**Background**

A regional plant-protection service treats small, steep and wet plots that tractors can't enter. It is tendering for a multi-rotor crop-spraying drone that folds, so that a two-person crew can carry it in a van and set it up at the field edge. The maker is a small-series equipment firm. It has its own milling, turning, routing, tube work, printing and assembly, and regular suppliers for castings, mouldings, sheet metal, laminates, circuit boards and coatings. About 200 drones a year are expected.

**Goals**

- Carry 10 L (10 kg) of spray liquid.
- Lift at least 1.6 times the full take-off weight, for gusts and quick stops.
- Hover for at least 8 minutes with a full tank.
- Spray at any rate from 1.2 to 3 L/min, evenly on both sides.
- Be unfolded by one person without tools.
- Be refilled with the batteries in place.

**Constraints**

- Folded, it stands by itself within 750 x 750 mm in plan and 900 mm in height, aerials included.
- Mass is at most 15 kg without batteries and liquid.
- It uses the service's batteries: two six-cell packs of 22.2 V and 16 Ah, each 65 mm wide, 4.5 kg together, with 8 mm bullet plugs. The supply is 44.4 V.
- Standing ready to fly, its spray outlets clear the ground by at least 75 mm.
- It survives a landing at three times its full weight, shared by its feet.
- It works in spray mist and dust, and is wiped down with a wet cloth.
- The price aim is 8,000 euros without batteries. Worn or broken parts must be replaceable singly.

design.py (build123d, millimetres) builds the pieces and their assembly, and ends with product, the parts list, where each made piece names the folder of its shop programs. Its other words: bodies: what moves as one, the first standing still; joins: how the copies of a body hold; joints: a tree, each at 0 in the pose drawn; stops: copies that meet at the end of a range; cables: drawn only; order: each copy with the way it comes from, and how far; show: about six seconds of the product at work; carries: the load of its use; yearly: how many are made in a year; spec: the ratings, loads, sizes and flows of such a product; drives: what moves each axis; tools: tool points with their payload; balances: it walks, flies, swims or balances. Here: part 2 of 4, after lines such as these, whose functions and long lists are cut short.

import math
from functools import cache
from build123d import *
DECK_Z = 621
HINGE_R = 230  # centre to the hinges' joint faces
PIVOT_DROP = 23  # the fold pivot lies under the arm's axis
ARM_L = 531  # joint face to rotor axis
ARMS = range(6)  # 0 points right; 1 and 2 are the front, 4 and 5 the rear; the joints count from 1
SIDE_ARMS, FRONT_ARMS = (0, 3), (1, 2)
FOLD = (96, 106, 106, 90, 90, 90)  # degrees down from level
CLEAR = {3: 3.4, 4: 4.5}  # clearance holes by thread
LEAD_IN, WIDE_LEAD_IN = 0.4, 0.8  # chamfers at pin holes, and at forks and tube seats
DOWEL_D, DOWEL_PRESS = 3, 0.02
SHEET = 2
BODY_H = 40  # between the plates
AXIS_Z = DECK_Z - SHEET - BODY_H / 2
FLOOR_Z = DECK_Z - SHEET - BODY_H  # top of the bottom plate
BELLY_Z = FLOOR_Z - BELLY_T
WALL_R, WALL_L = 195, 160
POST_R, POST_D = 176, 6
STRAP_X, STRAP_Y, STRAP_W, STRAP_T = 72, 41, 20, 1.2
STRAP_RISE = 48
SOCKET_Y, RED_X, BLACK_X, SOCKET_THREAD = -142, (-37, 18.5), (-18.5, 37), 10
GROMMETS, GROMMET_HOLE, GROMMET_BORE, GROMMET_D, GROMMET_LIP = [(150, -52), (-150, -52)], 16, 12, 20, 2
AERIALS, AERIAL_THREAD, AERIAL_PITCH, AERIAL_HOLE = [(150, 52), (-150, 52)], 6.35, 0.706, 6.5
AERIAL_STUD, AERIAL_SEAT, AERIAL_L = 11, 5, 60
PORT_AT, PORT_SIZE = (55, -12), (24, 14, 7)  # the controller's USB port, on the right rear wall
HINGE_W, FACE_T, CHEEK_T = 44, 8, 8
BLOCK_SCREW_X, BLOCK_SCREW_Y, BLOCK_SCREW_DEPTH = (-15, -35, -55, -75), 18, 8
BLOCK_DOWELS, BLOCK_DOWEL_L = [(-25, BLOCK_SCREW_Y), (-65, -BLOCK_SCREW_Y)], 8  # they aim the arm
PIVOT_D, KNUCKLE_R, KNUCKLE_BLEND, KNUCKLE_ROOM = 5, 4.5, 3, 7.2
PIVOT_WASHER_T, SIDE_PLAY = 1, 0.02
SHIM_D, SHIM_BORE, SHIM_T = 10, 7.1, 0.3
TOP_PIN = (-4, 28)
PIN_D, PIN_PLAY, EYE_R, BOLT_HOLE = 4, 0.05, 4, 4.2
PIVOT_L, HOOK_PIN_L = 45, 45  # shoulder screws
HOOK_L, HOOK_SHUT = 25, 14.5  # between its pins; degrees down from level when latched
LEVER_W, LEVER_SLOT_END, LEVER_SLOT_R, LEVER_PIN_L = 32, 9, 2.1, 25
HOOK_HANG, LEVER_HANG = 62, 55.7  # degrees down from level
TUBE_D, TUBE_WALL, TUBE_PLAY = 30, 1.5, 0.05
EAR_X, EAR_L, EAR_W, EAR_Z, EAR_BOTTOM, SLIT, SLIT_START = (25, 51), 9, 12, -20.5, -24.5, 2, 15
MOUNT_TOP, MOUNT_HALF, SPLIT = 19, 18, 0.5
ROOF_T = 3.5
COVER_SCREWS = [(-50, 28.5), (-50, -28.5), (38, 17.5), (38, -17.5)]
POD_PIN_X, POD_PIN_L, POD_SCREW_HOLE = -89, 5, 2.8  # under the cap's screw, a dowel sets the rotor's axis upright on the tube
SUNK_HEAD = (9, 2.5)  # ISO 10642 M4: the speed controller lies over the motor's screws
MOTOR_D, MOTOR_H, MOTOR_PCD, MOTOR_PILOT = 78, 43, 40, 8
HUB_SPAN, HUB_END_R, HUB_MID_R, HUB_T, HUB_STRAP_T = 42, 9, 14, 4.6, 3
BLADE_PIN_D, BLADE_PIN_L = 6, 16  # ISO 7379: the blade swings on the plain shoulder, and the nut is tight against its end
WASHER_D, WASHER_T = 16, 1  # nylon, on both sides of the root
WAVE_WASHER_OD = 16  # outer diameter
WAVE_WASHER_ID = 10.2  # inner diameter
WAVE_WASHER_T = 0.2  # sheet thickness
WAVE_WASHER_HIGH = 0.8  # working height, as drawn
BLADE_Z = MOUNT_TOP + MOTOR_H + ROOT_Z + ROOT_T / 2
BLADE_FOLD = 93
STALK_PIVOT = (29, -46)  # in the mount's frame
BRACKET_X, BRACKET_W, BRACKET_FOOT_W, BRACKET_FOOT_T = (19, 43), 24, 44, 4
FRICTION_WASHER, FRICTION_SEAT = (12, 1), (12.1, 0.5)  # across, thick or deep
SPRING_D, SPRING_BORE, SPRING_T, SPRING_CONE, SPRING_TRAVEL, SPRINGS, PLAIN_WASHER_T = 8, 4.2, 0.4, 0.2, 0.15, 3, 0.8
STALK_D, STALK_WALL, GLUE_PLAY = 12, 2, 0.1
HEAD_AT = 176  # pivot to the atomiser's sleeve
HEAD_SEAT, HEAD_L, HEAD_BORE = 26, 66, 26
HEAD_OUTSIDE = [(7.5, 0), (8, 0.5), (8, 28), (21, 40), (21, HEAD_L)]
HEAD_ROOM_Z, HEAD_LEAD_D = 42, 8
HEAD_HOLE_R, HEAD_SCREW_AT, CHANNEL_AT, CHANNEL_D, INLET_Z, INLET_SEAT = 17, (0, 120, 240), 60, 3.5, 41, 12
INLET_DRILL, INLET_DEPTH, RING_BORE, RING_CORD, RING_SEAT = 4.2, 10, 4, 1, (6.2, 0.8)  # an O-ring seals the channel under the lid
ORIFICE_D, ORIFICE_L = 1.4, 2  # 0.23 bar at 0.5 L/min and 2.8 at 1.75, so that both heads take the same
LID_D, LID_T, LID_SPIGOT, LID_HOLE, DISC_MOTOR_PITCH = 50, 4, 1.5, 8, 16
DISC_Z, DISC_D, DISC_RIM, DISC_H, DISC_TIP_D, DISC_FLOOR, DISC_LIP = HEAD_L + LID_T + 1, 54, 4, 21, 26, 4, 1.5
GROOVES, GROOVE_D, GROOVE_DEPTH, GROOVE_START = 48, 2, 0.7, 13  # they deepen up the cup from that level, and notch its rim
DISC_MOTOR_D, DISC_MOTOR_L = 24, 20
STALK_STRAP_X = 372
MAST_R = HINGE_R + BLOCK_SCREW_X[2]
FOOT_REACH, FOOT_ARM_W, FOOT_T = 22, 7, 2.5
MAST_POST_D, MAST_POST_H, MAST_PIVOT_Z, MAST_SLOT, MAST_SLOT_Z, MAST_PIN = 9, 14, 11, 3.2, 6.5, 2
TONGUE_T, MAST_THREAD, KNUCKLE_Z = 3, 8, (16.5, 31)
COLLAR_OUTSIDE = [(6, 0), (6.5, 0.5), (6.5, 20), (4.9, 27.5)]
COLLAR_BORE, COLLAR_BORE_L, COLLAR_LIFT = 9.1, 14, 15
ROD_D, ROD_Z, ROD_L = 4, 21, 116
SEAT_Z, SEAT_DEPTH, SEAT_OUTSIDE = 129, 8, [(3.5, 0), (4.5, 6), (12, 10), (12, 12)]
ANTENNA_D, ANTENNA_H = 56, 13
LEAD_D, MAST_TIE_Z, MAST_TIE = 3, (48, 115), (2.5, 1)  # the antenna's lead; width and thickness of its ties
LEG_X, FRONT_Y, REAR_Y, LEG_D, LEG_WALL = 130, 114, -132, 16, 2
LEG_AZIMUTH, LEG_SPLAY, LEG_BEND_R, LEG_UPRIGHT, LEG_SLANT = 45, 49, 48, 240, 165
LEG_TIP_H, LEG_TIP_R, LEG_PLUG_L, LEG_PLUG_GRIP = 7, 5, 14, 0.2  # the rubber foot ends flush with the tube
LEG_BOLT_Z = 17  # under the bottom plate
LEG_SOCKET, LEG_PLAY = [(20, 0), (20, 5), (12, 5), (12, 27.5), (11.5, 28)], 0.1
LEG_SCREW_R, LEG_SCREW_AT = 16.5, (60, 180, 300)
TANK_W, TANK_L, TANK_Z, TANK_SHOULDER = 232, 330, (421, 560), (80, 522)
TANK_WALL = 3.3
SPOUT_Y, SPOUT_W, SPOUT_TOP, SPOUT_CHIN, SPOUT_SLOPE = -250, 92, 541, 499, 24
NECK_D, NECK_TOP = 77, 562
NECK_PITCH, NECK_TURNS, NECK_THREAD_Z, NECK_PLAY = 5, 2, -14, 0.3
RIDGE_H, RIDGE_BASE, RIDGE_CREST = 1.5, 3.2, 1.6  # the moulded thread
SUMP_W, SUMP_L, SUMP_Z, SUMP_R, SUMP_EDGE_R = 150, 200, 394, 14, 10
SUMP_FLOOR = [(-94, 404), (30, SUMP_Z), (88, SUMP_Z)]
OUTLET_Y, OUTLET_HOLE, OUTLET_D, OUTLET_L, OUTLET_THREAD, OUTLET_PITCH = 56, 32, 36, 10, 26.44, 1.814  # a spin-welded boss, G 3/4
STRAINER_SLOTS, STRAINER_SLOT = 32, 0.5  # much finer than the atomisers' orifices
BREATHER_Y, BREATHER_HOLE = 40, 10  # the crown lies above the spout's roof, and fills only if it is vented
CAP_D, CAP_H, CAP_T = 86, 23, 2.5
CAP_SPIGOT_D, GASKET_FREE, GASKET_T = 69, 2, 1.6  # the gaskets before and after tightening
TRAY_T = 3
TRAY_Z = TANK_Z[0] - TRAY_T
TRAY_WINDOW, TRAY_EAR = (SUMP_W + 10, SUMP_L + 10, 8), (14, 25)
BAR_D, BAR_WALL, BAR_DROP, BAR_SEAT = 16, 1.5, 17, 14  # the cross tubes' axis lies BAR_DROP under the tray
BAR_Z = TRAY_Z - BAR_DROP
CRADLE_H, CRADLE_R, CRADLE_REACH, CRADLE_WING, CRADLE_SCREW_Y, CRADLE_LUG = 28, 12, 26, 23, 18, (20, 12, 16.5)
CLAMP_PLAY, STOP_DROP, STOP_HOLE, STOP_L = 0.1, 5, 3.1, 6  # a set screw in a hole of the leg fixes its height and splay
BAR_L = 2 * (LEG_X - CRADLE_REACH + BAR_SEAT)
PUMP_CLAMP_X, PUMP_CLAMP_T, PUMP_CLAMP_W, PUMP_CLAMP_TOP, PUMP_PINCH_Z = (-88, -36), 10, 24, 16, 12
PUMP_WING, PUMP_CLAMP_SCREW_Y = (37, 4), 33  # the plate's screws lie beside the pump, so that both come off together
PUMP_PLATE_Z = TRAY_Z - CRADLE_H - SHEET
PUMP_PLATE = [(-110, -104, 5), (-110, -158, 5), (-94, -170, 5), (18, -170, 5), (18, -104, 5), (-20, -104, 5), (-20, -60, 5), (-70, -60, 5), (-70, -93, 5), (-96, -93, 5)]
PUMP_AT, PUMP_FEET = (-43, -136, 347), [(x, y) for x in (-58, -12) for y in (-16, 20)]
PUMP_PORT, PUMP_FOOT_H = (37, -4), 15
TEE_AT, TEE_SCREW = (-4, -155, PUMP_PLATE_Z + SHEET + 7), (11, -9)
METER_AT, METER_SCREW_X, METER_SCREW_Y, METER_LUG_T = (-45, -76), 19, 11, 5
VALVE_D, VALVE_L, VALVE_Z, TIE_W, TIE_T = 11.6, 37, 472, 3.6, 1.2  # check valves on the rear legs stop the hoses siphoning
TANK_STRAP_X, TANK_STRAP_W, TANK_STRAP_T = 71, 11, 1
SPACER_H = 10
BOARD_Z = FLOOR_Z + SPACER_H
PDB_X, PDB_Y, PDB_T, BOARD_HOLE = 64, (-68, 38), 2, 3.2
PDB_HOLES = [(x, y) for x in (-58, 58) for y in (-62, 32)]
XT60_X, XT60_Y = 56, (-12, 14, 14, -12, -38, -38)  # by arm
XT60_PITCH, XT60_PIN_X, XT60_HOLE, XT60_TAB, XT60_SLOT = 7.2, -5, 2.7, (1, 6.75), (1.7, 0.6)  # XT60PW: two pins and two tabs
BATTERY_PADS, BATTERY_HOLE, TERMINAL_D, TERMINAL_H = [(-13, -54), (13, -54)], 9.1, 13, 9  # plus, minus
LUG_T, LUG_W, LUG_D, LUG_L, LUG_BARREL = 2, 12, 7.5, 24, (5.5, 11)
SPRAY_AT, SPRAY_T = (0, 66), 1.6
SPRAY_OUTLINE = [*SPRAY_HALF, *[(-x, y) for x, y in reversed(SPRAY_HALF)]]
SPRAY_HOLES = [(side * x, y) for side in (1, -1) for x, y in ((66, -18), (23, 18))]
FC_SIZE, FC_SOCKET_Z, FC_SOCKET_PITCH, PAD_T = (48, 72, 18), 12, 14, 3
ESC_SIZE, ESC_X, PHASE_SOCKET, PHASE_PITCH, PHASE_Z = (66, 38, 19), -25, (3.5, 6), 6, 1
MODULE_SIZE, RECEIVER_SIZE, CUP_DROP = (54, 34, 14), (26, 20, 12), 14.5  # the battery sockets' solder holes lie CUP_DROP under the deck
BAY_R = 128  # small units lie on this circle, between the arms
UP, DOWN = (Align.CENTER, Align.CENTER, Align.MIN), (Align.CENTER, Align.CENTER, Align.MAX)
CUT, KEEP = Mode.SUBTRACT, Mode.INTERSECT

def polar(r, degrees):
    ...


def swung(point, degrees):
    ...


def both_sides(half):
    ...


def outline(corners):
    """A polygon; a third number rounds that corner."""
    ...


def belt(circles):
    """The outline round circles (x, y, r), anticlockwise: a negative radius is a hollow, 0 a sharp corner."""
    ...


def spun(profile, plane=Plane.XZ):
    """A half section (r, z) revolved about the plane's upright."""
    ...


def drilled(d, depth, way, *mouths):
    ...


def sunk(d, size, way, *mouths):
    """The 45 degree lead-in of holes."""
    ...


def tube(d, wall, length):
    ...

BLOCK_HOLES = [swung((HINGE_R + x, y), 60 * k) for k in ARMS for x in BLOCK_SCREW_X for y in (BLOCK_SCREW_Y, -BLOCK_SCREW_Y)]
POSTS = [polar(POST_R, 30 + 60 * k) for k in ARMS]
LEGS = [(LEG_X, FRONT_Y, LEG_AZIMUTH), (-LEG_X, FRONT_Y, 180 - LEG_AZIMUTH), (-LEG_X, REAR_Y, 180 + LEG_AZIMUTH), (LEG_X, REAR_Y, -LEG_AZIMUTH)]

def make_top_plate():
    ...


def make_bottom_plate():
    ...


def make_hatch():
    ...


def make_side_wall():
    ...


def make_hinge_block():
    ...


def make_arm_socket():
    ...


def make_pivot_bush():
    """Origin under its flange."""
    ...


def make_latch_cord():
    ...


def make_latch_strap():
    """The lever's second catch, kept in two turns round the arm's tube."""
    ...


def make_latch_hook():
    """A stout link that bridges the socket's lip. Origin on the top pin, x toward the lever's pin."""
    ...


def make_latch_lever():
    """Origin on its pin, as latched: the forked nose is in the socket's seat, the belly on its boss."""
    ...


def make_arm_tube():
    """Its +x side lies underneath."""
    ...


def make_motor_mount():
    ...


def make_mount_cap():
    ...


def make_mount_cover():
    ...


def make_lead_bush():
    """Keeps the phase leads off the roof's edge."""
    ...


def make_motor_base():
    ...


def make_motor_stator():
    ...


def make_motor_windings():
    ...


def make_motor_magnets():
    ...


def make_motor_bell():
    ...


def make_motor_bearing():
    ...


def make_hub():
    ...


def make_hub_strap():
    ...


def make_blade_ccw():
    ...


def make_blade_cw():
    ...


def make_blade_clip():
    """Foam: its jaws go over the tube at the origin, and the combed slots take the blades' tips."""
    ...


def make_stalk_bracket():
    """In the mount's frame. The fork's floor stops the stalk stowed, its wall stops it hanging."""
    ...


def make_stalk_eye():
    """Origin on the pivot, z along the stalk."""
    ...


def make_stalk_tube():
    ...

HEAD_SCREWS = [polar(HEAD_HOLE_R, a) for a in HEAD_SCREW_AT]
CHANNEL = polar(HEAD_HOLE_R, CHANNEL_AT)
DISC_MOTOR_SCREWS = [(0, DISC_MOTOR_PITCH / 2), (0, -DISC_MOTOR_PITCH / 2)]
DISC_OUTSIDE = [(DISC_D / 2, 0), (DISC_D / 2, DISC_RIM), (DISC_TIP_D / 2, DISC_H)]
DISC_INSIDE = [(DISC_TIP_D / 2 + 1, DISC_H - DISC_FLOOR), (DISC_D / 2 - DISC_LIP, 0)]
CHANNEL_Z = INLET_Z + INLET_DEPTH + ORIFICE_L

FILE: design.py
def make_atomiser_housing():
    seat = (STALK_D + GLUE_PLAY) / 2
    with BuildPart() as part:
        add(spun([(seat, 0), *HEAD_OUTSIDE, (HEAD_BORE / 2, HEAD_L), (HEAD_BORE / 2, HEAD_ROOM_Z + 2), (HEAD_BORE / 2 - 2, HEAD_ROOM_Z), (HEAD_LEAD_D / 2, HEAD_ROOM_Z), (HEAD_LEAD_D / 2, HEAD_SEAT), (seat, HEAD_SEAT)]))
        add(drilled(3, BLOCK_SCREW_DEPTH, (0, 0, -1), *[(x, y, HEAD_L) for x, y in HEAD_SCREWS]), mode=CUT)  # tapped M3
        add(drilled(INLET_SEAT, INLET_Z, (0, 0, -1), (*CHANNEL, INLET_Z)), mode=CUT)
        add(drilled(5, 7, (0, 0, 1), (*CHANNEL, INLET_Z)), mode=CUT)  # tapped M5 for the push-in fitting
        add(drilled(INLET_DRILL, INLET_DEPTH, (0, 0, 1), (*CHANNEL, INLET_Z)), mode=CUT)
        add(drilled(ORIFICE_D, ORIFICE_L, (0, 0, -1), (*CHANNEL, CHANNEL_Z)), mode=CUT)
        add(drilled(CHANNEL_D, HEAD_L, (0, 0, 1), (*CHANNEL, CHANNEL_Z)), mode=CUT)
        add(drilled(*RING_SEAT, (0, 0, -1), (*CHANNEL, HEAD_L)), mode=CUT)
    return part.part


LID_OUTSIDE = [(HEAD_BORE / 2 - 0.35, -LID_SPIGOT), (HEAD_BORE / 2 - 0.05, 0.3 - LID_SPIGOT), (HEAD_BORE / 2 - 0.05, 0), (LID_D / 2 - 1, 0), (LID_D / 2, 1), (LID_D / 2, LID_T)]


def make_atomiser_lid():
    with BuildPart() as part:
        add(spun([(LID_HOLE / 2, -LID_SPIGOT), *LID_OUTSIDE, (LID_HOLE / 2, LID_T)]))
        add(drilled(CLEAR[3], LID_T + LID_SPIGOT, (0, 0, -1), *[(x, y, LID_T) for x, y in (*HEAD_SCREWS, *DISC_MOTOR_SCREWS)]), mode=CUT)
        add(drilled(CHANNEL_D, LID_T, (0, 0, 1), (*CHANNEL, 0)), mode=CUT)
    return part.part


def groove_lines():
    """The axes of one groove and of its notch in the rim."""
    foot, rim = [Vector(r, 0, z) for r, z in DISC_INSIDE]
    up = (rim - foot).normalized()
    inward = Vector(up.Z, 0, -up.X) * GROOVE_D / 2
    start, end = foot + up * (GROOVE_START - foot.Z) / up.Z + inward, rim + inward * (1 - 2 * GROOVE_DEPTH / GROOVE_D)
    level = GROOVE_DEPTH - GROOVE_D / 2
    return (start - (end - start).normalized(), end + (end - start).normalized() * GROOVE_D), (Vector(rim.X - GROOVE_D, 0, level), Vector(DISC_D / 2 + GROOVE_D, 0, level))


def make_atomiser_disc():
    """The liquid falls into the cup, climbs its grooves and leaves each notch as a thread. Its floor is tapped M4 for the shaft."""
    with BuildPart() as part:
        add(spun([*DISC_OUTSIDE, (2, DISC_H), (2, DISC_H - DISC_FLOOR), *DISC_INSIDE]))
        for start, end in groove_lines():
            with PolarLocations(0, GROOVES):
                add(drilled(GROOVE_D, (end - start).length, end - start, start), mode=CUT)
    return part.part


DISC_MOTOR_FACE = HEAD_L - LID_SPIGOT
DISC_SEAT_Z = DISC_Z + DISC_H - DISC_FLOOR


def make_disc_motor():
    r, back = DISC_MOTOR_D / 2, DISC_MOTOR_FACE - DISC_MOTOR_L
    with BuildPart() as part:
        add(spun([(0, back), (r - 2, back), (r, back + 2), (r, DISC_MOTOR_FACE), (1.6, DISC_MOTOR_FACE), (1.6, DISC_MOTOR_FACE - 5), (5.5, DISC_MOTOR_FACE - 5), (5.5, back + 4), (0, back + 4)]))
        add(drilled(3, 5.5, (0, 0, -1), *[(x, y, DISC_MOTOR_FACE) for x, y in DISC_MOTOR_SCREWS]), mode=CUT)
    return part.part


def make_disc_shaft():
    back, face = DISC_MOTOR_FACE - DISC_MOTOR_L + 4.1, DISC_MOTOR_FACE
    return spun([(0, back), (5.2, back), (5.2, face - 5.1), (1.58, face - 5.1), (1.58, face + 1), (3.5, face + 1), (3.5, DISC_SEAT_Z), (2, DISC_SEAT_Z), (2, DISC_SEAT_Z + 10), (0, DISC_SEAT_Z + 10)])


def make_inlet_fitting():
    return spun([(1.25, -4), (2.5, -4), (2.5, 0), (3.9, 0), (3.9, 0.5), (5.2, 0.5), (5.2, 15), (4, 15.5), (4, 17), (5, 17), (5, 18.5), (3.1, 18.5), (3.1, 3), (1.25, 3)])


def make_stalk_strap():
    """The strap's turn round the arm's tube."""
    return tube(TUBE_D + 2 * STRAP_T, STRAP_T, STRAP_W)


def make_strap_tail():
    """One of its two ends, which stick together behind the stowed stalk."""
    with BuildPart() as part:
        with BuildSketch():
            add(belt([(0, 0, TUBE_D / 2 + 2 * STRAP_T), (STALK_PIVOT[1], 0, STALK_D / 2 + 2 + STRAP_T)]))
            add(belt([(0, 0, TUBE_D / 2 + STRAP_T), (STALK_PIVOT[1], 0, STALK_D / 2 + 2)]), mode=CUT)
            Rectangle(2 * TUBE_D, TUBE_D, align=(Align.MAX, Align.MIN), mode=KEEP)
        extrude(amount=STRAP_W / 2, both=True)
    return part.part


# ================================================================ antenna mast: z from the deck
def make_mast_foot():
    arm, reach = FOOT_ARM_W / 2, FOOT_REACH
    with BuildPart() as part:
        add(extrude(outline([(*swung(c[:2], 90 * n), c[2]) for n in range(4) for c in ((reach, -arm, 3), (reach, arm, 3), (arm, arm, 6))]), amount=FOOT_T, mode=Mode.PRIVATE))
        Cylinder(MAST_POST_D / 2, MAST_POST_H, align=UP)
        with Locations((0, 0, MAST_SLOT_Z)):
            Box(MAST_SLOT, 2 * MAST_POST_D, MAST_POST_H, align=UP, mode=CUT)
        with PolarLocations(BLOCK_SCREW_Y, 4):
            Cylinder(CLEAR[3] / 2, FOOT_T, align=UP, mode=CUT)
        add(drilled(MAST_PIN, 2 * MAST_POST_D, (-1, 0, 0), (MAST_POST_D, 0, MAST_PIVOT_Z)), mode=CUT)
    return part.part


def make_mast_knuckle():
    r = MAST_THREAD / 2
    with BuildPart() as part:
        with Locations((0, 0, MAST_PIVOT_Z)):
            Sphere(r)
            Cylinder(r, KNUCKLE_Z[0] - MAST_PIVOT_Z, align=UP)
            Box(TONGUE_T, 3 * r, 3 * r, mode=KEEP)
        add(drilled(MAST_PIN + 0.1, MAST_THREAD, (1, 0, 0), (-r, 0, MAST_PIVOT_Z)), mode=CUT)
        add(spun([(0, KNUCKLE_Z[0]), (r, KNUCKLE_Z[0]), (r, KNUCKLE_Z[1] - 0.8), (r - 0.8, KNUCKLE_Z[1]), ((ROD_D + GLUE_PLAY) / 2, KNUCKLE_Z[1]), ((ROD_D + GLUE_PLAY) / 2, ROD_Z), (0, ROD_Z)]))  # threaded M8
    return part.part


def make_mast_collar():
    """Screwed down the knuckle, its plain bore sleeves the foot's post and locks the joint."""
    return spun([(COLLAR_BORE / 2, 0), *COLLAR_OUTSIDE, (MAST_THREAD / 2, COLLAR_OUTSIDE[-1][1]), (MAST_THREAD / 2, COLLAR_BORE_L), (COLLAR_BORE / 2, COLLAR_BORE_L)])


def make_mast_rod():
    with BuildPart() as part:
        Cylinder(ROD_D / 2, ROD_L, align=UP)
    return part.part


def make_antenna_seat():
    bore = (ROD_D + GLUE_PLAY) / 2
    return spun([(bore, 0), *SEAT_OUTSIDE, (0, SEAT_OUTSIDE[-1][1]), (0, SEAT_DEPTH), (bore, SEAT_DEPTH)])


def make_antenna():
    r = ANTENNA_D / 2
    return spun([(0, 0), (r - 8, 0), (r, 3, 2), (r, 8, 2), (r - 7, ANTENNA_H - 1), (r - 8, ANTENNA_H - 1), (r - 8, ANTENNA_H - 2), (r - 9, ANTENNA_H - 2), (r - 9, ANTENNA_H - 0.5), (0, ANTENNA_H)])


# ================================================================ legs and cradle
LEG_KNEE = (LEG_BEND_R * (1 - math.cos(math.radians(LEG_SPLAY))), -LEG_UPRIGHT - LEG_BEND_R * math.sin(math.radians(LEG_SPLAY)))
LEG_END = (LEG_KNEE[0] + polar(LEG_SLANT, LEG_SPLAY - 90)[0], LEG_KNEE[1] + polar(LEG_SLANT, LEG_SPLAY - 90)[1])
STOP_AT = BELLY_Z - TRAY_Z + STOP_DROP


def make_leg():
    """From the bottom plate down, splayed toward +x."""
    with BuildPart() as part:
        with BuildLine(Plane.XZ) as path:
            Line((0, 0), (0, -LEG_UPRIGHT))
            TangentArc((0, -LEG_UPRIGHT), LEG_KNEE, tangent=(0, -1))
            Line(LEG_KNEE, LEG_END)
        with BuildSketch():
            Circle(LEG_D / 2)
            Circle(LEG_D / 2 - LEG_WALL, mode=CUT)
        sweep(path=path.line)
        add(drilled(CLEAR[3], 2 * LEG_D, (0, -1, 0), (0, LEG_D, -LEG_BOLT_Z)), mode=CUT)
        add(drilled(STOP_HOLE, LEG_D, (1, 0, 0), (0, 0, -STOP_AT)), mode=CUT)
    return part.part


def make_leg_socket():
    """z points down from the bottom plate."""
    bore = (LEG_D + LEG_PLAY) / 2
    with BuildPart() as part:
        add(spun([(bore, 0), *LEG_SOCKET, (bore + 0.5, LEG_SOCKET[-1][1]), (bore, LEG_SOCKET[-1][1] - 0.5)]))
        add(drilled(3, LEG_SOCKET[1][1], (0, 0, 1), *[(*polar(LEG_SCREW_R, a), 0) for a in LEG_SCREW_AT]), mode=CUT)  # tapped M3
        add(drilled(CLEAR[3], 2 * LEG_D, (0, -1, 0), (0, LEG_D, LEG_BOLT_Z)), mode=CUT)
    return part.part


def make_leg_foot():
    """Origin on the tube's end; its plug is pressed into the bore."""
    r, plug = LEG_D / 2, LEG_D / 2 - LEG_WALL + LEG_PLUG_GRIP
    return spun([(0, -LEG_PLUG_L), (plug - 1, -LEG_PLUG_L), (plug, 2 - LEG_PLUG_L), (plug, 0), (r, 0, 0.5), (r, LEG_TIP_H, LEG_TIP_R), (0, LEG_TIP_H)])


def make_cradle_clamp():
    """Origin on the leg's axis under the tray; the cross tube comes from -x, the slit and its screw lie outside."""
    lug_x, lug_w, screw_x = CRADLE_LUG
    with BuildPart() as part:
        with BuildSketch():
            add(outline(both_sides([(-CRADLE_REACH, CRADLE_R - 1, 2), (-6, CRADLE_R - 1, 3.1), (-6, CRADLE_WING, 4), (6, CRADLE_WING, 4), (6, CRADLE_R, 3.1), (CRADLE_R, lug_w / 2, 3.1), (lug_x, lug_w / 2, 2)])))
            Circle((LEG_D + CLAMP_PLAY) / 2, mode=CUT)
            Rectangle(2 * lug_x, SLIT, align=(Align.MIN, Align.CENTER), mode=CUT)
        extrude(amount=-CRADLE_H)
        add(sunk(LEG_D + CLAMP_PLAY, WIDE_LEAD_IN, (0, 0, 1), (0, 0, -CRADLE_H)), mode=CUT)
        for side in (1, -1):  # tapped M3, for a right or a left leg
            add(drilled(3, LEG_D, (*polar(1, side * LEG_AZIMUTH), 0), (0, 0, -STOP_DROP)), mode=CUT)
        add(drilled(BAR_D + GLUE_PLAY, BAR_SEAT, (1, 0, 0), (-CRADLE_REACH, 0, -BAR_DROP)), mode=CUT)
        add(drilled(3, BLOCK_SCREW_DEPTH, (0, 0, -1), (0, CRADLE_SCREW_Y, 0), (0, -CRADLE_SCREW_Y, 0)), mode=CUT)  # tapped M3
        add(drilled(CLEAR[3], lug_w / 2, (0, 1, 0), (screw_x, 0, -CRADLE_H / 2)), mode=CUT)
        add(drilled(3, lug_w / 2, (0, -1, 0), (screw_x, 0, -CRADLE_H / 2)), mode=CUT)  # tapped M3
    return part.part


def make_cross_tube():
    return tube(BAR_D, BAR_WALL, BAR_L)


TRAY_HOLES = [(x, y + dy) for x, y, _ in LEGS for dy in (CRADLE_SCREW_Y, -CRADLE_SCREW_Y)]


def make_tray():
    side, end, (ear_x, ear_y) = TANK_W / 2 - 2, TANK_L / 2 - 1, TRAY_EAR
    rear, front = [[(side, y - ear_y, 5), (LEG_X + ear_x, y - ear_y, 5), (LEG_X + ear_x, y + ear_y, 5), (side - 10, end, 20)] for y in (-REAR_Y, FRONT_Y)]
    half = [*[(x, -y, r) for x, y, r in reversed(rear)], *front]
    with BuildPart() as part:
        with BuildSketch():
            add(outline([*half, *[(-x, y, r) for x, y, r in reversed(half)]]))
            RectangleRounded(*TRAY_WINDOW, mode=CUT)
            with Locations(*[(x, y) for x, y, _ in LEGS]):
                Circle(LEG_D / 2 + 0.5, mode=CUT)
            with Locations(*TRAY_HOLES):
                Circle(CLEAR[3] / 2, mode=CUT)
        extrude(amount=TRAY_T)
    return part.part


def make_pump_clamp():
    """Origin on the cross tube's axis (x). Its screw comes from the rear, and the pump plate hangs on its wings."""
    below, side, (reach, wing) = CRADLE_H - BAR_DROP, PUMP_CLAMP_W / 2, PUMP_WING
    half = [(reach, -below, 1), (reach, wing - below, 1), (side, wing - below, 5.2), (side, PUMP_CLAMP_TOP, 1)]
    with BuildPart() as part:
        with BuildSketch(Plane.YZ):
            add(outline([*half, *[(-y, z, r) for y, z, r in reversed(half)]]))
            Circle((BAR_D + CLAMP_PLAY) / 2, mode=CUT)
            Rectangle(SLIT, PUMP_CLAMP_W, align=(Align.CENTER, Align.MIN), mode=CUT)
        extrude(amount=PUMP_CLAMP_T / 2, both=True)
        add(sunk(BAR_D + CLAMP_PLAY, WIDE_LEAD_IN, (-1, 0, 0), (PUMP_CLAMP_T / 2, 0, 0)), mode=CUT)
        add(drilled(CLEAR[3], side, (0, -1, 0), (0, 0, PUMP_PINCH_Z)), mode=CUT)
        add(drilled(3, side, (0, 1, 0), (0, 0, PUMP_PINCH_Z)), mode=CUT)  # tapped M3
        add(drilled(3, wing, (0, 0, 1), (0, -PUMP_CLAMP_SCREW_Y, -below), (0, PUMP_CLAMP_SCREW_Y, -below)), mode=CUT)  # tapped M3
    return part.part


PUMP_CLAMP_HOLES = [(x, REAR_Y + dy) for x in PUMP_CLAMP_X for dy in (PUMP_CLAMP_SCREW_Y, -PUMP_CLAMP_SCREW_Y)]
PUMP_HOLES = [(PUMP_AT[0] + x, PUMP_AT[1] + y) for x, y in PUMP_FEET]
TEE_HOLE = (TEE_AT[0] + TEE_SCREW[0], TEE_AT[1] + TEE_SCREW[1])
METER_HOLES = [(METER_AT[0] + side * METER_SCREW_X, METER_AT[1] + side * METER_SCREW_Y) for side in (1, -1)]
PUMP_PLATE_HOLES = [*PUMP_CLAMP_HOLES, *PUMP_HOLES, TEE_HOLE, *METER_HOLES]


def make_pump_plate():
    with BuildPart() as part:
        with BuildSketch():
            add(outline(PUMP_PLATE))
            with Locations(*PUMP_PLATE_HOLES):
                Circle(CLEAR[3] / 2, mode=CUT)
        extrude(amount=SHEET)
    return part.part


# ================================================================ tank
def tank_body(wall, past):
    """The tank's outside, or with wall the room in it; the neck runs on by past."""
    low, high, lean = TANK_Z[0] + wall, TANK_Z[1] - wall, wall * math.tan(math.radians(22.5))
    half = [(TANK_W / 2 - wall, low, 11 - wall), (TANK_W / 2 - wall, TANK_SHOULDER[1] - lean, 20 - wall), (TANK_SHOULDER[0] - lean, high, 20 - wall)]
    end, chin = -TANK_L / 2 + wall, SPOUT_CHIN + wall / math.cos(math.radians(SPOUT_SLOPE))
    with BuildPart() as spout:
        with BuildSketch(Plane.XY.offset(SPOUT_TOP - wall)):
            with Locations((0, (SPOUT_Y - TANK_L / 4) / 2)):
                SlotCenterToCenter(-SPOUT_Y - TANK_L / 4, SPOUT_W - 2 * wall, rotation=90)
        extrude(amount=TANK_Z[0] - SPOUT_TOP - TANK_L)
        fillet(spout.faces().sort_by(Axis.Z)[-1].edges(), 4 - wall)
        slope = Plane(origin=(0, SPOUT_Y - SPOUT_W / 2, chin), x_dir=(1, 0, 0), z_dir=(0, *polar(1, 90 - SPOUT_SLOPE)))
        split(bisect_by=slope)
        fillet(spout.faces().filter_by(slope).sort_by(SortBy.AREA)[-1].edges(), 9 - wall)
        split(bisect_by=Plane.XZ.offset(-end - 5))
    with BuildPart() as sump:
        with BuildSketch(Plane.YZ):
            above = [(y + 3 * (math.copysign(SUMP_L / 2, y) - y), z + 3 * (TANK_Z[0] - z)) for y, z in (SUMP_FLOOR[-1], SUMP_FLOOR[0])]  # its ends run on into the tank
            add(outline([(y, z, SUMP_R) for y, z in (*SUMP_FLOOR, *above)]))
            if wall:
                offset(amount=-wall)
        extrude(amount=SUMP_W / 2 - wall, both=True)
        fillet([e for f in sump.faces().filter_by(Axis.X) for e in f.edges()], SUMP_EDGE_R - wall)
    with BuildPart() as part:
        with BuildSketch(Plane.XZ):
            add(outline([*half, *[(-x, z, r) for x, z, r in reversed(half)]]))
        extrude(amount=-end, both=True)
        fillet([e for f in part.faces().filter_by(Axis.Y) for e in f.edges()], 7 - wall)
        add(spout.part)
        fillet(part.faces().filter_by(Axis.Y).sort_by_distance((TANK_W / 3, end, SPOUT_CHIN))[0].inner_wires()[0].edges(), 3 + wall)
        add(drilled(NECK_D - 2 * wall, NECK_TOP - SPOUT_TOP + wall + past, (0, 0, 1), (0, SPOUT_Y, SPOUT_TOP - wall)))
        fillet([e for e in part.edges().filter_by(GeomType.CIRCLE) if (round(e.radius * 2 + 2 * wall, 2), round(e.arc_center.Z, 2)) == (NECK_D, SPOUT_TOP - wall)], 1 + wall)
        add(sump.part)
        fillet(part.faces().filter_by(Axis.Z).sort_by_distance((0, SUMP_L / 2 + 20, low))[0].inner_wires()[0].edges(), 3 + wall)
    return part.part


def ridge(root, outward):
    """One turn of the neck's or the cap's thread, from z = 0 on the root radius."""
    sunk, crest = root - 0.2 * outward, root + RIDGE_H * outward
    with BuildPart() as part:
        with BuildLine() as path:
            Helix(NECK_PITCH, NECK_PITCH, root)
        with BuildSketch(Plane.XZ):
            add(outline(both_sides([(sunk, RIDGE_BASE / 2 + 0.1), (crest, RIDGE_CREST / 2)])))
        sweep(path=path.line, is_frenet=True)
    return part.part


def closed_tank():
    """As it leaves the mould."""
    with BuildPart() as part:
        add(tank_body(0, 0))
        with Locations(*[(0, SPOUT_Y, NECK_TOP + NECK_THREAD_Z + n * NECK_PITCH) for n in range(NECK_TURNS)]):
            add(ridge(NECK_D / 2, 1))
    return part.part


def make_tank():
    with BuildPart() as part:
        add(closed_tank())
        add(tank_body(TANK_WALL, 1), mode=CUT)
        add(drilled(OUTLET_HOLE, 2 * TANK_WALL, (0, 0, 1), (0, OUTLET_Y, SUMP_Z)), mode=CUT)
        add(drilled(BREATHER_HOLE, 2 * TANK_WALL, (0, 0, -1), (0, BREATHER_Y, TANK_Z[1])), mode=CUT)
    return part.part


def make_filler_cap():
    """Origin under its crown, where the gasket lies."""
    r, bore, spigot, low = CAP_D / 2, NECK_D / 2 + RIDGE_H + NECK_PLAY, CAP_SPIGOT_D / 2, CAP_T - CAP_H
    with BuildPart() as part:
        add(spun([(0, 0), (spigot - 1.5, 0), (spigot - 1.5, -5), (spigot - 0.5, -5), (spigot, -3), (spigot, 0), (bore, 0), (bore, low), (r, low), (r - 0.5, CAP_T, 3), (0, CAP_T)]))
        with Locations((0, 0, low)):
            with PolarLocations(r - 0.7, 10):
                Cylinder(1.4, CAP_H - 4, align=UP)
        with Locations(*[(0, 0, NECK_THREAD_Z - GASKET_T + (n - 0.5) * NECK_PITCH) for n in range(NECK_TURNS)]):
            add(ridge(bore, -1))
    return part.part


def make_breather():
    """Origin on the tank's crown; its float shuts it against the liquid."""
    neck, under = BREATHER_HOLE / 2 + 0.2, -TANK_WALL - 0.2
    return spun([(1.5, under - 2.5), (neck - 0.8, under - 2.5), (neck + 0.6, under), (neck, under), (neck, 0), (9, 0), (9, 2), (7, 3), (7, 6.5, 2), (1.5, 6.5)])


def make_gasket(d, bore):
    return tube(d, (d - bore) / 2, GASKET_FREE)


OUTLET_Z = SUMP_Z - OUTLET_L - GASKET_T
OUTLET_PORT = (-26, -13)


def make_outlet_boss():
    """Origin on its flange, which is welded under the sump."""
    bore, pilot, r = OUTLET_THREAD / 2, OUTLET_HOLE / 2 - 0.1, OUTLET_D / 2
    return spun([(bore, -OUTLET_L), (r, -OUTLET_L), (r, -3), (r + 4, -3), (r + 4, 0), (pilot, 0), (pilot, TANK_WALL - 0.5), (bore, TANK_WALL - 0.5)])


def make_outlet_fitting():
    """With its strainer and push-in elbow."""
    flange, r = OUTLET_D / 2, OUTLET_THREAD / 2
    with BuildPart() as part:
        add(spun([(0, -21), (8, -21, 3), (8, -4), (flange, -4, 1), (flange, 0), (r, 0), (r, 12), (10, 12), (9, 32), (0, 32), (0, 31), (8, 31), (9, 12), (3, 8), (3, -16), (0, -16)]))
        add(drilled(14, -OUTLET_PORT[0] - 4, (1, 0, 0), (OUTLET_PORT[0], 0, OUTLET_PORT[1])))
        add(drilled(5.5, -OUTLET_PORT[0], (1, 0, 0), (OUTLET_PORT[0], 0, OUTLET_PORT[1])), mode=CUT)
        add(drilled(8.1, 14, (1, 0, 0), (OUTLET_PORT[0], 0, OUTLET_PORT[1])), mode=CUT)
        with Locations((0, 0, 13)):
            with PolarLocations(9, STRAINER_SLOTS):
                Box(4, STRAINER_SLOT, 16, align=UP, mode=CUT)
    return part.part


def make_tank_strap():
    """Round the tank's ends and under both cross tubes."""
    def loop(t):
        y, (low, high) = TANK_L / 2 - 7, TANK_Z
        return belt([(FRONT_Y, BAR_Z, BAR_D / 2 + t), (y + 6, TRAY_Z + 0.5, 1.5 + t), (y, high - 7, 7 + t), (-y, high - 7, 7 + t), (-y - 6, TRAY_Z + 0.5, 1.5 + t), (REAR_Y, BAR_Z, BAR_D / 2 + t)])
    with BuildPart() as part:
        with BuildSketch(Plane.YZ):
            add(loop(TANK_STRAP_T))
            add(loop(0), mode=CUT)
        extrude(amount=TANK_STRAP_W / 2, both=True)
    return part.part


# ================================================================ pump and fittings, bought
PUMP_TOP = PUMP_PLATE_Z - PUMP_AT[2]


def make_pump_motor():
    with BuildPart() as part:
        add(spun([(0, 0), (23, 0), (23, 5), (21.5, 5), (21.5, 64), (22.5, 64), (22.5, 72, 4), (0, 72)], Plane(origin=(0, 0, 0), x_dir=(0, 1, 0), z_dir=(0, 0, 1))))
        with BuildSketch(Plane.XY.offset(PUMP_TOP - PUMP_FOOT_H + 2)):
            with Locations((-36, 0)):
                RectangleRounded(62, 50, 8)
        extrude(amount=3)
        with Locations((-36, 0, 16)):
            Box(56, 24, PUMP_TOP - PUMP_FOOT_H - 13, align=UP)
        add(drilled(13, PUMP_FOOT_H, (0, 0, -1), *[(x, y, PUMP_TOP) for x, y in PUMP_FEET]))
        add(drilled(3, 10, (0, 0, -1), *[(x, y, PUMP_TOP) for x, y in PUMP_FEET]), mode=CUT)
        add(drilled(6, 66, (-1, 0, 0), (0, 21.5, 0), (0, -21.5, 0)))  # tie bolts' ribs
    return part.part


def make_pump_head():
    with BuildPart() as part:
        with BuildSketch(Plane.YZ):
            RectangleRounded(50, 48, 7)
        extrude(amount=50)
        for x in (14, 26):  # seams of the valve and diaphragm housings
            with BuildSketch(Plane.YZ.offset(x)):
                Rectangle(60, 60)
                RectangleRounded(48, 46, 6, mode=CUT)
            extrude(amount=1, mode=CUT)
        add(drilled(15, 64, (0, 1, 0), (PUMP_PORT[0], -32, PUMP_PORT[1])))
        add(drilled(6, 64, (0, 1, 0), (PUMP_PORT[0], -32, PUMP_PORT[1])), mode=CUT)
    return part.part


def make_pump_switch():
    with BuildPart() as part:
        with BuildSketch(Plane.YZ.offset(50)):
            RectangleRounded(30, 24, 4)
        extrude(amount=14)
        add(drilled(12, 18, (1, 0, 0), (50, 0, 0)))
    return part.part


def make_pump_port():
    return spun([(3, 0), (7, 0), (9, 3), (9, 12), (7, 16), (7, 22), (4.1, 22), (4.1, 8), (3, 8)])


def make_collet(hose):
    return spun([(hose / 2 + 0.1, 0), (hose / 2 + 1.5, 0), (hose / 2 + 1.5, 1.5), (hose / 2 + 3, 1.5), (hose / 2 + 3, 3.5), (hose / 2 + 0.1, 3.5)])


TEE_REACH = 18


def make_tee():
    with BuildPart() as part:
        add(drilled(13, 2 * TEE_REACH, (1, 0, 0), (-TEE_REACH, 0, 0)))
        add(drilled(14, TEE_REACH, (0, -1, 0), (0, 0, 0)))
        with Locations((TEE_SCREW[0] - 2, TEE_SCREW[1] + 2, -7)):
            Box(12, 12, 7, align=UP)
        add(drilled(6.2, 2 * TEE_REACH, (1, 0, 0), (-TEE_REACH, 0, 0)), mode=CUT)
        add(drilled(8.2, TEE_REACH, (0, -1, 0), (0, 0, 0)), mode=CUT)
        add(drilled(3, 7, (0, 0, 1), (*TEE_SCREW, -7)), mode=CUT)
    return part.part

def make_check_valve():
    r, top = VALVE_D / 2, VALVE_L
    return spun([(3.05, 0), (r - 1, 0), (r - 1, 2), (r, 2), (r, top - 2), (r - 1, top - 2), (r - 1, top), (3.05, top), (3.05, top - 13), (1.5, top - 13), (1.5, 13), (3.05, 13)])


def make_tie(d, beside, width, thick):
    """Round a tube at the origin and what lies beside it."""
    out = (d + beside) / 2
    with BuildPart() as part:
        with BuildSketch():
            add(belt([(0, 0, d / 2 + thick), (out, 0, beside / 2 + thick)]))
            with Locations((out + beside / 2, 0)):
                Rectangle(width + 1, 1.8 * width, align=(Align.MIN, Align.CENTER))
            add(belt([(0, 0, d / 2), (out, 0, beside / 2)]), mode=CUT)
        extrude(amount=width / 2, both=True)
    return part.part


METER_PORT = (30, -12)


def make_flow_meter():
    """Hangs under the pump plate."""
    with BuildPart() as part:
        Cylinder(16, 22, align=DOWN)
        with BuildSketch():
            SlotCenterPoint((0, 0), (METER_SCREW_X, METER_SCREW_Y), 9)
        extrude(amount=-METER_LUG_T)
        add(drilled(13, 2 * METER_PORT[0], (1, 0, 0), (-METER_PORT[0], 0, METER_PORT[1])))
        add(drilled(8.2, 2 * METER_PORT[0], (1, 0, 0), (-METER_PORT[0], 0, METER_PORT[1])), mode=CUT)
        add(drilled(CLEAR[3], METER_LUG_T, (0, 0, -1), (METER_SCREW_X, METER_SCREW_Y, 0), (-METER_SCREW_X, -METER_SCREW_Y, 0)), mode=CUT)
    return part.part


# ================================================================ electrics
XT60_SIDE = [1 if polar(1, 60 * k)[0] > 0 else -1 for k in ARMS]
PDB_OUTLINE = [(-PDB_X, PDB_Y[0]), (PDB_X, PDB_Y[0]), (PDB_X, PDB_Y[1]), (-PDB_X, PDB_Y[1])]


def xt60_legs(k, x, y):
    """A pair of legs on the board: the plus side, then the minus side."""
    return [(XT60_SIDE[k] * (XT60_X + x), XT60_Y[k] + XT60_SIDE[k] * side * y) for side in (1, -1)]


def make_power_board():
    with BuildPart() as part:
        with BuildSketch():
            add(outline(PDB_OUTLINE))
            with Locations(*PDB_HOLES):
                Circle(BOARD_HOLE / 2, mode=CUT)
            with Locations(*[pin for k in ARMS for pin in xt60_legs(k, XT60_PIN_X, XT60_PITCH / 2)]):
                Circle(XT60_HOLE / 2, mode=CUT)
            with Locations(*[tab for k in ARMS for tab in xt60_legs(k, *XT60_TAB)]):
                SlotOverall(*XT60_SLOT, mode=CUT)
            with Locations(*BATTERY_PADS):
                Circle(BATTERY_HOLE / 2, mode=CUT)
        extrude(amount=PDB_T)
    return part.part


def make_spray_board():
    with BuildPart() as part:
        with BuildSketch():
            add(outline(SPRAY_OUTLINE))
            with Locations(*SPRAY_HOLES):
                Circle(BOARD_HOLE / 2, mode=CUT)
        extrude(amount=SPRAY_T)
    return part.part


def make_board_terminal():
    """Its spigot is soldered into the power board; tapped M6."""
    spigot = BATTERY_HOLE / 2 - 0.05
    return spun([(3, -PDB_T), (spigot, -PDB_T), (spigot, 0), (TERMINAL_D / 2, 0), (TERMINAL_D / 2, TERMINAL_H), (3, TERMINAL_H)])


def make_cable_lug():
    """Origin under its eye; the lead comes from -y."""
    with BuildPart() as part:
        with BuildSketch():
            add(belt([(0, 0, LUG_W / 2), (-2, -LUG_L / 2, 0), (2, -LUG_L / 2, 0)]))
            Circle(3.2, mode=CUT)
        extrude(amount=LUG_T)
        add(drilled(LUG_D, LUG_BARREL[1] + 3, (0, 1, 0), (0, -LUG_L, LUG_D / 2)))
        add(drilled(*LUG_BARREL, (0, 1, 0), (0, -LUG_L, LUG_D / 2)), mode=CUT)
    return part.part


def make_case(length, width, height, sockets=()):
    """A cased or potted unit; keyed sockets lie in its -x end, each at (y, z)."""
    with BuildPart() as part:
        with BuildSketch():
            RectangleRounded(length, width, 3)
        extrude(amount=height)
        chamfer(part.faces().sort_by(Axis.Z)[-1].edges(), 1)
        for y, z in sockets:
            with Locations((-length / 2, y, z)):
                Box(4, 10, 5, mode=CUT)
    return part.part


def make_speed_controller():
    """Three bullet sockets take the motor's leads; its supply and signal leads are potted in."""
    with BuildPart() as part:
        add(make_case(*ESC_SIZE))
        add(drilled(*PHASE_SOCKET, (-1, 0, 0), *[(ESC_SIZE[0] / 2, n * PHASE_PITCH, MOUNT_TOP - ROOF_T - PHASE_Z) for n in (-1, 0, 1)]), mode=CUT)
    return part.part


def make_service_port():
    with BuildPart() as part:
        add(make_case(*PORT_SIZE))
        with BuildSketch(Plane.YZ.offset(-PORT_SIZE[0] / 2)):
            with Locations((0, PORT_SIZE[2] / 2 - 0.5)):
                SlotOverall(8.4, 2.6)  # USB-C
        extrude(amount=6.5, mode=CUT)
    return part.part


def make_aerial_socket():
    """Origin on the bottom plate's upper face."""
    with BuildPart() as part:
        with BuildSketch():
            RegularPolygon(4.5, 6, major_radius=False)
        extrude(amount=2)
        Box(6, 6, 9, align=UP)
        Cylinder(AERIAL_THREAD / 2, AERIAL_STUD, align=DOWN)
    return part.part


def make_aerial_nut():
    with BuildPart() as part:
        with BuildSketch():
            RegularPolygon(4.5, 6, major_radius=False)
            Circle(AERIAL_THREAD / 2, mode=CUT)
        extrude(amount=2)
    return part.part


def make_aerial():
    r = AERIAL_THREAD / 2
    return spun([(r, 0), (4.8, 0), (4.8, 12), (3.2, AERIAL_L, 2.5), (0, AERIAL_L), (0, AERIAL_SEAT), (r, AERIAL_SEAT)])


def make_flight_controller():
    with BuildPart() as part:
        add(make_case(*FC_SIZE))
        with Locations((0, 0, FC_SOCKET_Z)):
            with GridLocations(FC_SIZE[0], FC_SOCKET_PITCH, 2, 4):
                Box(4, 10, 5, mode=CUT)
            with GridLocations(FC_SOCKET_PITCH, FC_SIZE[1], 3, 2):
                Box(10, 4, 5, mode=CUT)
    return part.part


def make_damping_pad():
    with BuildPart() as part:
        with BuildSketch():
            RectangleRounded(FC_SIZE[0] - 4, FC_SIZE[1] - 4, 3)
        extrude(amount=PAD_T)
    return part.part


def make_status_light():
    with BuildPart() as part:
        add(make_case(22, 24, 8))
        add(spun([(0, 8), (3.5, 8), (2.5, 9), (0, 9.3)]))
    return part.part


def make_motor_socket():
    """XT60, lying, mouth toward +x."""
    with BuildPart() as part:
        Box(16, 15.5, 8.2, align=UP)
        with Locations((4, 0, 1)):
            Box(8, 13.5, 6.2, align=UP, mode=CUT)
        for side in (1, -1):
            add(drilled(XT60_HOLE - 0.2, PDB_T + 1, (0, 0, -1), (XT60_PIN_X, side * XT60_PITCH / 2, 0)))
            with Locations((XT60_TAB[0], side * XT60_TAB[1], 0)):
                Box(XT60_SLOT[0] - 0.5, XT60_SLOT[1] - 0.3, PDB_T + 1, align=DOWN)
    return part.part


def make_motor_plug():
    with BuildPart() as part:
        with Locations((4, 0, 1)):
            Box(8, 13.55, 6.2, align=UP)
        with Locations((14, 0, 0)):
            Box(12, 15.5, 8.2, align=UP)
    return part.part


def make_battery_socket(d, height):
    """An 8 mm bullet in its shroud; the flange stands on the deck."""
    return spun([(3, -9), (SOCKET_THREAD / 2, -9), (SOCKET_THREAD / 2, 0), (d / 2, 0), (d / 2, height), (d / 2 - 1.2, height), (d / 2 - 1.2, 1), (3, 1)])


def make_battery_contact():
    """Its lead is soldered into a cross hole, along x."""
    with BuildPart() as part:
        add(spun([(0, -CUP_DROP - 4.5), (4, -CUP_DROP - 4.5), (4, -9), (3.02, -9), (3.02, 1), (4, 1), (4, 9, 1), (0, 9)]))
        add(drilled(5, 10, (1, 0, 0), (-5, 0, -CUP_DROP)), mode=CUT)
    return part.part


def make_battery_strap():
    """Two loops, one for each pack, through three slots of the hatch; z from the hatch's top."""
    def loop(side, t):
        low = -SHEET - 0.6
        circles = [(2.2, low - 1, 0.7 + t), (STRAP_X - 1.4, low - 1, 0.7 + t), (STRAP_X + 1.5, 0.6, -0.3 - STRAP_T + t), (STRAP_X + 6, 15, 11 + t), (STRAP_X - 16, STRAP_RISE - 22, 21 + t), (2.2, 3, 0.7 + t)]
        face = belt(circles)
        return face if side > 0 else face.mirror(Plane.YZ)
    with BuildPart() as part:
        with BuildSketch(Plane.XZ):
            for side in (1, -1):
                add(loop(side, STRAP_T))
            with Locations((0, -1)):
                Rectangle(1, 4)
            for side in (1, -1):
                add(loop(side, 0), mode=CUT)
        extrude(amount=STRAP_W / 2, both=True)
    return part.part


def make_grommet():
    """Origin on the upper face of the plate that it sits in."""
    bore, groove, rim = GROMMET_BORE / 2, GROMMET_HOLE / 2, GROMMET_D / 2
    high, low = GROMMET_LIP, -SHEET - GROMMET_LIP
    return spun([(bore, low, 0.4), (rim, low, 0.8), (rim, -SHEET, 0.8), (groove, -SHEET), (groove, 0), (rim, 0, 0.8), (rim, high, 0.8), (bore, high, 0.4)])


# ================================================================ standard parts
CAP_HEAD, BUTTON_HEAD = {3: (5.5, 3, 2.5), 4: (7, 4, 3)}, {2.5: (4.7, 1.4, 1.5), 3: (5.7, 1.65, 2), 6: (10.5, 3.3, 4)}
NUTS = {3: (5.5, 4), 4: (7, 5), 5: (8, 6.2), 10: (16, 5)}
SHOULDER = {4: (7, 3, 2, 7), 5: (9, 4, 2.5, 8), 6: (10, 4.5, 3, 9.5)}  # head, its height, key, thread length


def screw(profile, top, key):
    with BuildPart() as part:
        add(spun(profile))
        with BuildSketch(Plane.XY.offset(top)):
            RegularPolygon(key / 2, 6, major_radius=False)
        extrude(amount=-0.55 * top, mode=CUT)
    return part.part


@cache
def make_cap_screw(d, length):
    head, high, key = CAP_HEAD[d]
    return screw([(0, -length), (d / 2, -length), (d / 2, 0), (head / 2, 0), (head / 2, high), (0, high)], high, key)


@cache
def make_button_screw(d, length):
    head, high, key = BUTTON_HEAD[d]
    return screw([(0, -length), (d / 2, -length), (d / 2, 0), (head / 2, 0), (head / 2, 0.4), (head / 4, high), (0, high)], high, key)


def make_shoulder_screw(d, length):
    """Its thread is one size under the shoulder."""
    head, high, key, threaded = SHOULDER[d]
    core, tip = (d - 1) / 2, -length - threaded
    return screw([(0, tip), (core, tip), (core, -length), (d / 2, -length), (d / 2, 0), (head / 2, 0), (head / 2, high), (0, high)], high, key)


def make_sunk_screw(length):
    """M4."""
    with BuildPart() as part:
        add(spun([(0, -length), (2, -length), (2, -SUNK_HEAD[1]), (SUNK_HEAD[0] / 2, 0), (0, 0)]))
        with BuildSketch():
            RegularPolygon(1.25, 6, major_radius=False)
        extrude(amount=-1.5, mode=CUT)
    return part.part


def make_set_screw():
    """M3."""
    with BuildPart() as part:
        add(spun([(0, -STOP_L), (1.15, -STOP_L), (1.5, 0.35 - STOP_L), (1.5, 0), (0, 0)]))
        with BuildSketch():
            RegularPolygon(0.75, 6, major_radius=False)
        extrude(amount=-2, mode=CUT)
    return part.part


@cache
def make_nut(d):
    flats, high = NUTS[d]
    with BuildPart() as part:
        with BuildSketch():
            RegularPolygon(flats / 2, 6, major_radius=False)
        extrude(amount=high if d == SOCKET_THREAD else 0.62 * high)
        Cylinder(flats / 2 - 0.2, high, align=UP)
        Cylinder(d / 2, high, align=UP, mode=CUT)
    return part.part


def make_washer(d, bore, thickness):
    return tube(d, (d - bore) / 2, thickness)


def wave_washer_helper(radius):
    turns = [math.radians(10 * i) for i in range(36)]
    wave = (WAVE_WASHER_HIGH - WAVE_WASHER_T) / 2
    return Edge.make_spline([(radius * math.cos(a), radius * math.sin(a), wave + wave * math.cos(3 * a)) for a in turns], periodic=True)


def make_wave_washer_washer():
    with BuildPart() as washer:
        sheet = Face.make_surface_from_curves(wave_washer_helper(WAVE_WASHER_ID / 2), wave_washer_helper(WAVE_WASHER_OD / 2))  # the waved underside
        extrude(sheet, amount=WAVE_WASHER_T, dir=(0, 0, 1))
    return washer.part


def make_disc_spring():
    return spun([(SPRING_D / 2, 0), (SPRING_D / 2, SPRING_T), (SPRING_BORE / 2, SPRING_T + SPRING_CONE), (SPRING_BORE / 2, SPRING_CONE)])


def make_spacer(length):
    return tube(POST_D, (POST_D - 3) / 2, length)


def make_dowel(length):
    r = DOWEL_D / 2
    return spun([(0, 0), (r - 0.3, 0), (r, 0.3), (r, length - 0.3), (r - 0.3, length), (0, length)])


def make_mast_pin():
    with BuildPart() as part:
        add(tube(MAST_PIN, 0.4, 8))
        Box(0.24, MAST_PIN, 8, align=(Align.CENTER, Align.MIN, Align.MIN), mode=CUT)
    return part.part


def make_o_ring():
    with BuildPart() as part:
        Torus((RING_BORE + RING_CORD) / 2, RING_CORD / 2)
    return part.part


# ================================================================ where things lie
def facing(at, way):
    """A place whose z points that way, as a screw's head does."""
    return Plane(origin=at, z_dir=way).location


def corner(k):
    return Rot(0, 0, 60 * k) * Pos(HINGE_R, 0, AXIS_Z)


def arm(k):
    return corner(k) * Pos(0, 0, -PIVOT_DROP) * Rot(0, FOLD[k], 0) * Pos(0, 0, PIVOT_DROP)


def hook(k):
    return corner(k) * Pos(TOP_PIN[0], 0, TOP_PIN[1]) * Rot(0, HOOK_HANG, 0)


def lever(k):
    return hook(k) * Pos(HOOK_L, 0, 0) * Rot(0, LEVER_HANG - HOOK_HANG, 0)


def mount(k):
    return arm(k) * Pos(ARM_L, 0, 0)


def motor(k):
    return mount(k) * Pos(0, 0, MOUNT_TOP)


def hub(k):
    return motor(k) * Pos(0, 0, MOTOR_H)


def blade_place(k, side):
    return mount(k) * Pos(0, side * HUB_SPAN, BLADE_Z) * Rot(0, 0, side * (90 + BLADE_FOLD))


def across(k, x):
    """A flat piece across the arm at x: its own x is the arm's z."""
    return arm(k) * Pos(x, 0, 0) * Rot(0, -90, 0)


def stalk(k):
    return mount(k) * Pos(STALK_PIVOT[0], 0, STALK_PIVOT[1]) * Rot(0, -90, 0)


def tail(k, n):
    return across(k, STALK_STRAP_X) * Rot(180 * n, 0, 0)


def head(k):
    """The inlet is on the front side of each atomiser."""
    return stalk(k) * Pos(0, 0, HEAD_AT) * Rot(0, 0, (90 if k == 0 else -90) - CHANNEL_AT)


def mast(k):
    return Rot(0, 0, 60 * k) * Pos(MAST_R, 0, DECK_Z)


def leg(n):
    return Pos(*LEGS[n][:2], BELLY_Z) * Rot(0, 0, LEGS[n][2])


def cradle(n):
    return Pos(*LEGS[n][:2], TRAY_Z) * Rot(0, 0, 0 if LEGS[n][0] > 0 else 180)


def valve(side):
    return Pos(side * LEG_X, REAR_Y, VALVE_Z) * Rot(0, 0, 90)


def wall(n):
    return Rot(0, 0, 60 * n) * Pos(0, SHEET / 2 - WALL_R, AXIS_Z) * Rot(90, 0, 0)


def bay(degrees):
    return Rot(0, 0, degrees) * Pos(BAY_R, 0, FLOOR_Z)


def xt60(k):
    return Pos(XT60_SIDE[k] * XT60_X, XT60_Y[k], BOARD_Z + PDB_T) * Rot(0, 0, 90 - 90 * XT60_SIDE[k])


X, Y, Z, FLIP = (1, 0, 0), (0, 1, 0), (0, 0, 1), Rot(180, 0, 0)
SIDES, BLACK_ARMS = (1, -1), [k for k in ARMS if k not in FRONT_ARMS]
MAST_HOLES = [swung((MAST_R, y), 60 * k) for k in SIDE_ARMS for y in (BLOCK_SCREW_Y, -BLOCK_SCREW_Y)]
DECK_HOLES = [p for p in (*BLOCK_HOLES, *POSTS) if p not in MAST_HOLES]
COVER_HOLES = [(k, x, y) for k in ARMS for x, y in COVER_SCREWS[: 2 if k in SIDE_ARMS else 4]]
PUMP, TEE = Pos(*PUMP_AT), Pos(*TEE_AT)
MODULE, RECEIVER, SERVICE_PORT = bay(-30), bay(90) * Pos(-12, 0), wall(1) * Pos(*PORT_AT, SHEET)
MODULE_SOCKETS, RECEIVER_SOCKETS = [(-4, 8), (8, 8)], [(0, 7)]
CUP_TURN = {RED_X[0]: 90, BLACK_X[0]: 0, RED_X[1]: 0, BLACK_X[1]: 90}  # the inner two face each other
PIVOT_HEAD_Y = HINGE_W / 2 + PIVOT_WASHER_T
STALK_SPRING_Y = BRACKET_W / 2 + PLAIN_WASHER_T
STALK_NUT_Y = STALK_SPRING_Y + SPRINGS * SPRING_T + SPRING_CONE - SPRING_TRAVEL
PORTS = [PUMP * facing((PUMP_PORT[0], side * 32, PUMP_PORT[1]), (0, side, 0)) for side in SIDES]

if __name__ == "__main__":
    block, socket, latch_hook, latch_lever, arm_tube = make_hinge_block(), make_arm_socket(), make_latch_hook(), make_latch_lever(), make_arm_tube()
    motor_mount, mount_cap, mount_cover, lead_bush, side_wall = make_motor_mount(), make_mount_cap(), make_mount_cover(), make_lead_bush(), make_side_wall()
    base, stator, windings, magnets, bell, bearing = make_motor_base(), make_motor_stator(), make_motor_windings(), make_motor_magnets(), make_motor_bell(), make_motor_bearing()
    hub_plate, hub_strap, ccw, cw, clip, washer = make_hub(), make_hub_strap(), make_blade_ccw(), make_blade_cw(), make_blade_clip(), make_washer(WASHER_D, 6.4, WASHER_T)
    bracket, eye, stalk_tube, housing, lid, disc = make_stalk_bracket(), make_stalk_eye(), make_stalk_tube(), make_atomiser_housing(), make_atomiser_lid(), make_atomiser_disc()
    disc_motor, disc_shaft, inlet, stalk_strap, strap_tail = make_disc_motor(), make_disc_shaft(), make_inlet_fitting(), make_stalk_strap(), make_strap_tail()
    foot, knuckle, collar, rod, seat, antenna, mast_pin = make_mast_foot(), make_mast_knuckle(), make_mast_collar(), make_mast_rod(), make_antenna_seat(), make_antenna(), make_mast_pin()
    leg_tube, leg_socket, leg_foot, cradle_clamp, cross_tube, pump_clamp = make_leg(), make_leg_socket(), make_leg_foot(), make_cradle_clamp(), make_cross_tube(), make_pump_clamp()
    standoff, spacer, pivot_bolt, battery_strap, tank_strap = make_spacer(BODY_H), make_spacer(SPACER_H), make_shoulder_screw(PIVOT_D, PIVOT_L), make_battery_strap(), make_tank_strap()
    hook_pin, lever_pin, blade_bolt = make_shoulder_screw(PIN_D, HOOK_PIN_L), make_shoulder_screw(PIN_D, LEVER_PIN_L), make_shoulder_screw(BLADE_PIN_D, BLADE_PIN_L)
    pivot_washer, plain_washer, wave_washer, disc_spring = make_washer(10, 5.3, PIVOT_WASHER_T), make_washer(9, 4.3, PLAIN_WASHER_T), make_wave_washer_washer(), make_disc_spring()
    block_dowel, pod_dowel, motor_screw, stop_screw = make_dowel(BLOCK_DOWEL_L), make_dowel(POD_PIN_L), make_sunk_screw(8), make_set_screw()
    terminal, lug, aerial_socket, aerial_nut, aerial = make_board_terminal(), make_cable_lug(), make_aerial_socket(), make_aerial_nut(), make_aerial()
    friction_washer, o_ring, check_valve = make_washer(FRICTION_WASHER[0], 4.3, FRICTION_WASHER[1]), make_o_ring(), make_check_valve()
    valve_tie, mast_tie = make_tie(LEG_D, VALVE_D, TIE_W, TIE_T), make_tie(ROD_D, LEAD_D, *MAST_TIE)
    red_socket, black_socket, contact, motor_socket, motor_plug = make_battery_socket(13.5, 14), make_battery_socket(11.5, 12), make_battery_contact(), make_motor_socket(), make_motor_plug()
    esc, disc_esc, port, collet_8, collet_6 = make_speed_controller(), make_case(34, 18, 7), make_pump_port(), make_collet(8), make_collet(6)
    pivot_bush, pivot_shim, latch_cord, latch_strap = make_pivot_bush(), make_washer(SHIM_D, SHIM_BORE, SHIM_T), make_latch_cord(), make_latch_strap()
    cap, button, nut = make_cap_screw, make_button_screw, make_nut
    assembly = Compound(children=[
        Pos(0, 0, BELLY_Z) * make_bottom_plate(),  # Bottom plate-1
        Pos(0, 0, DECK_Z - SHEET) * make_top_plate(),  # Top plate-1
        Pos(0, 0, DECK_Z) * make_hatch(),  # Hatch-1
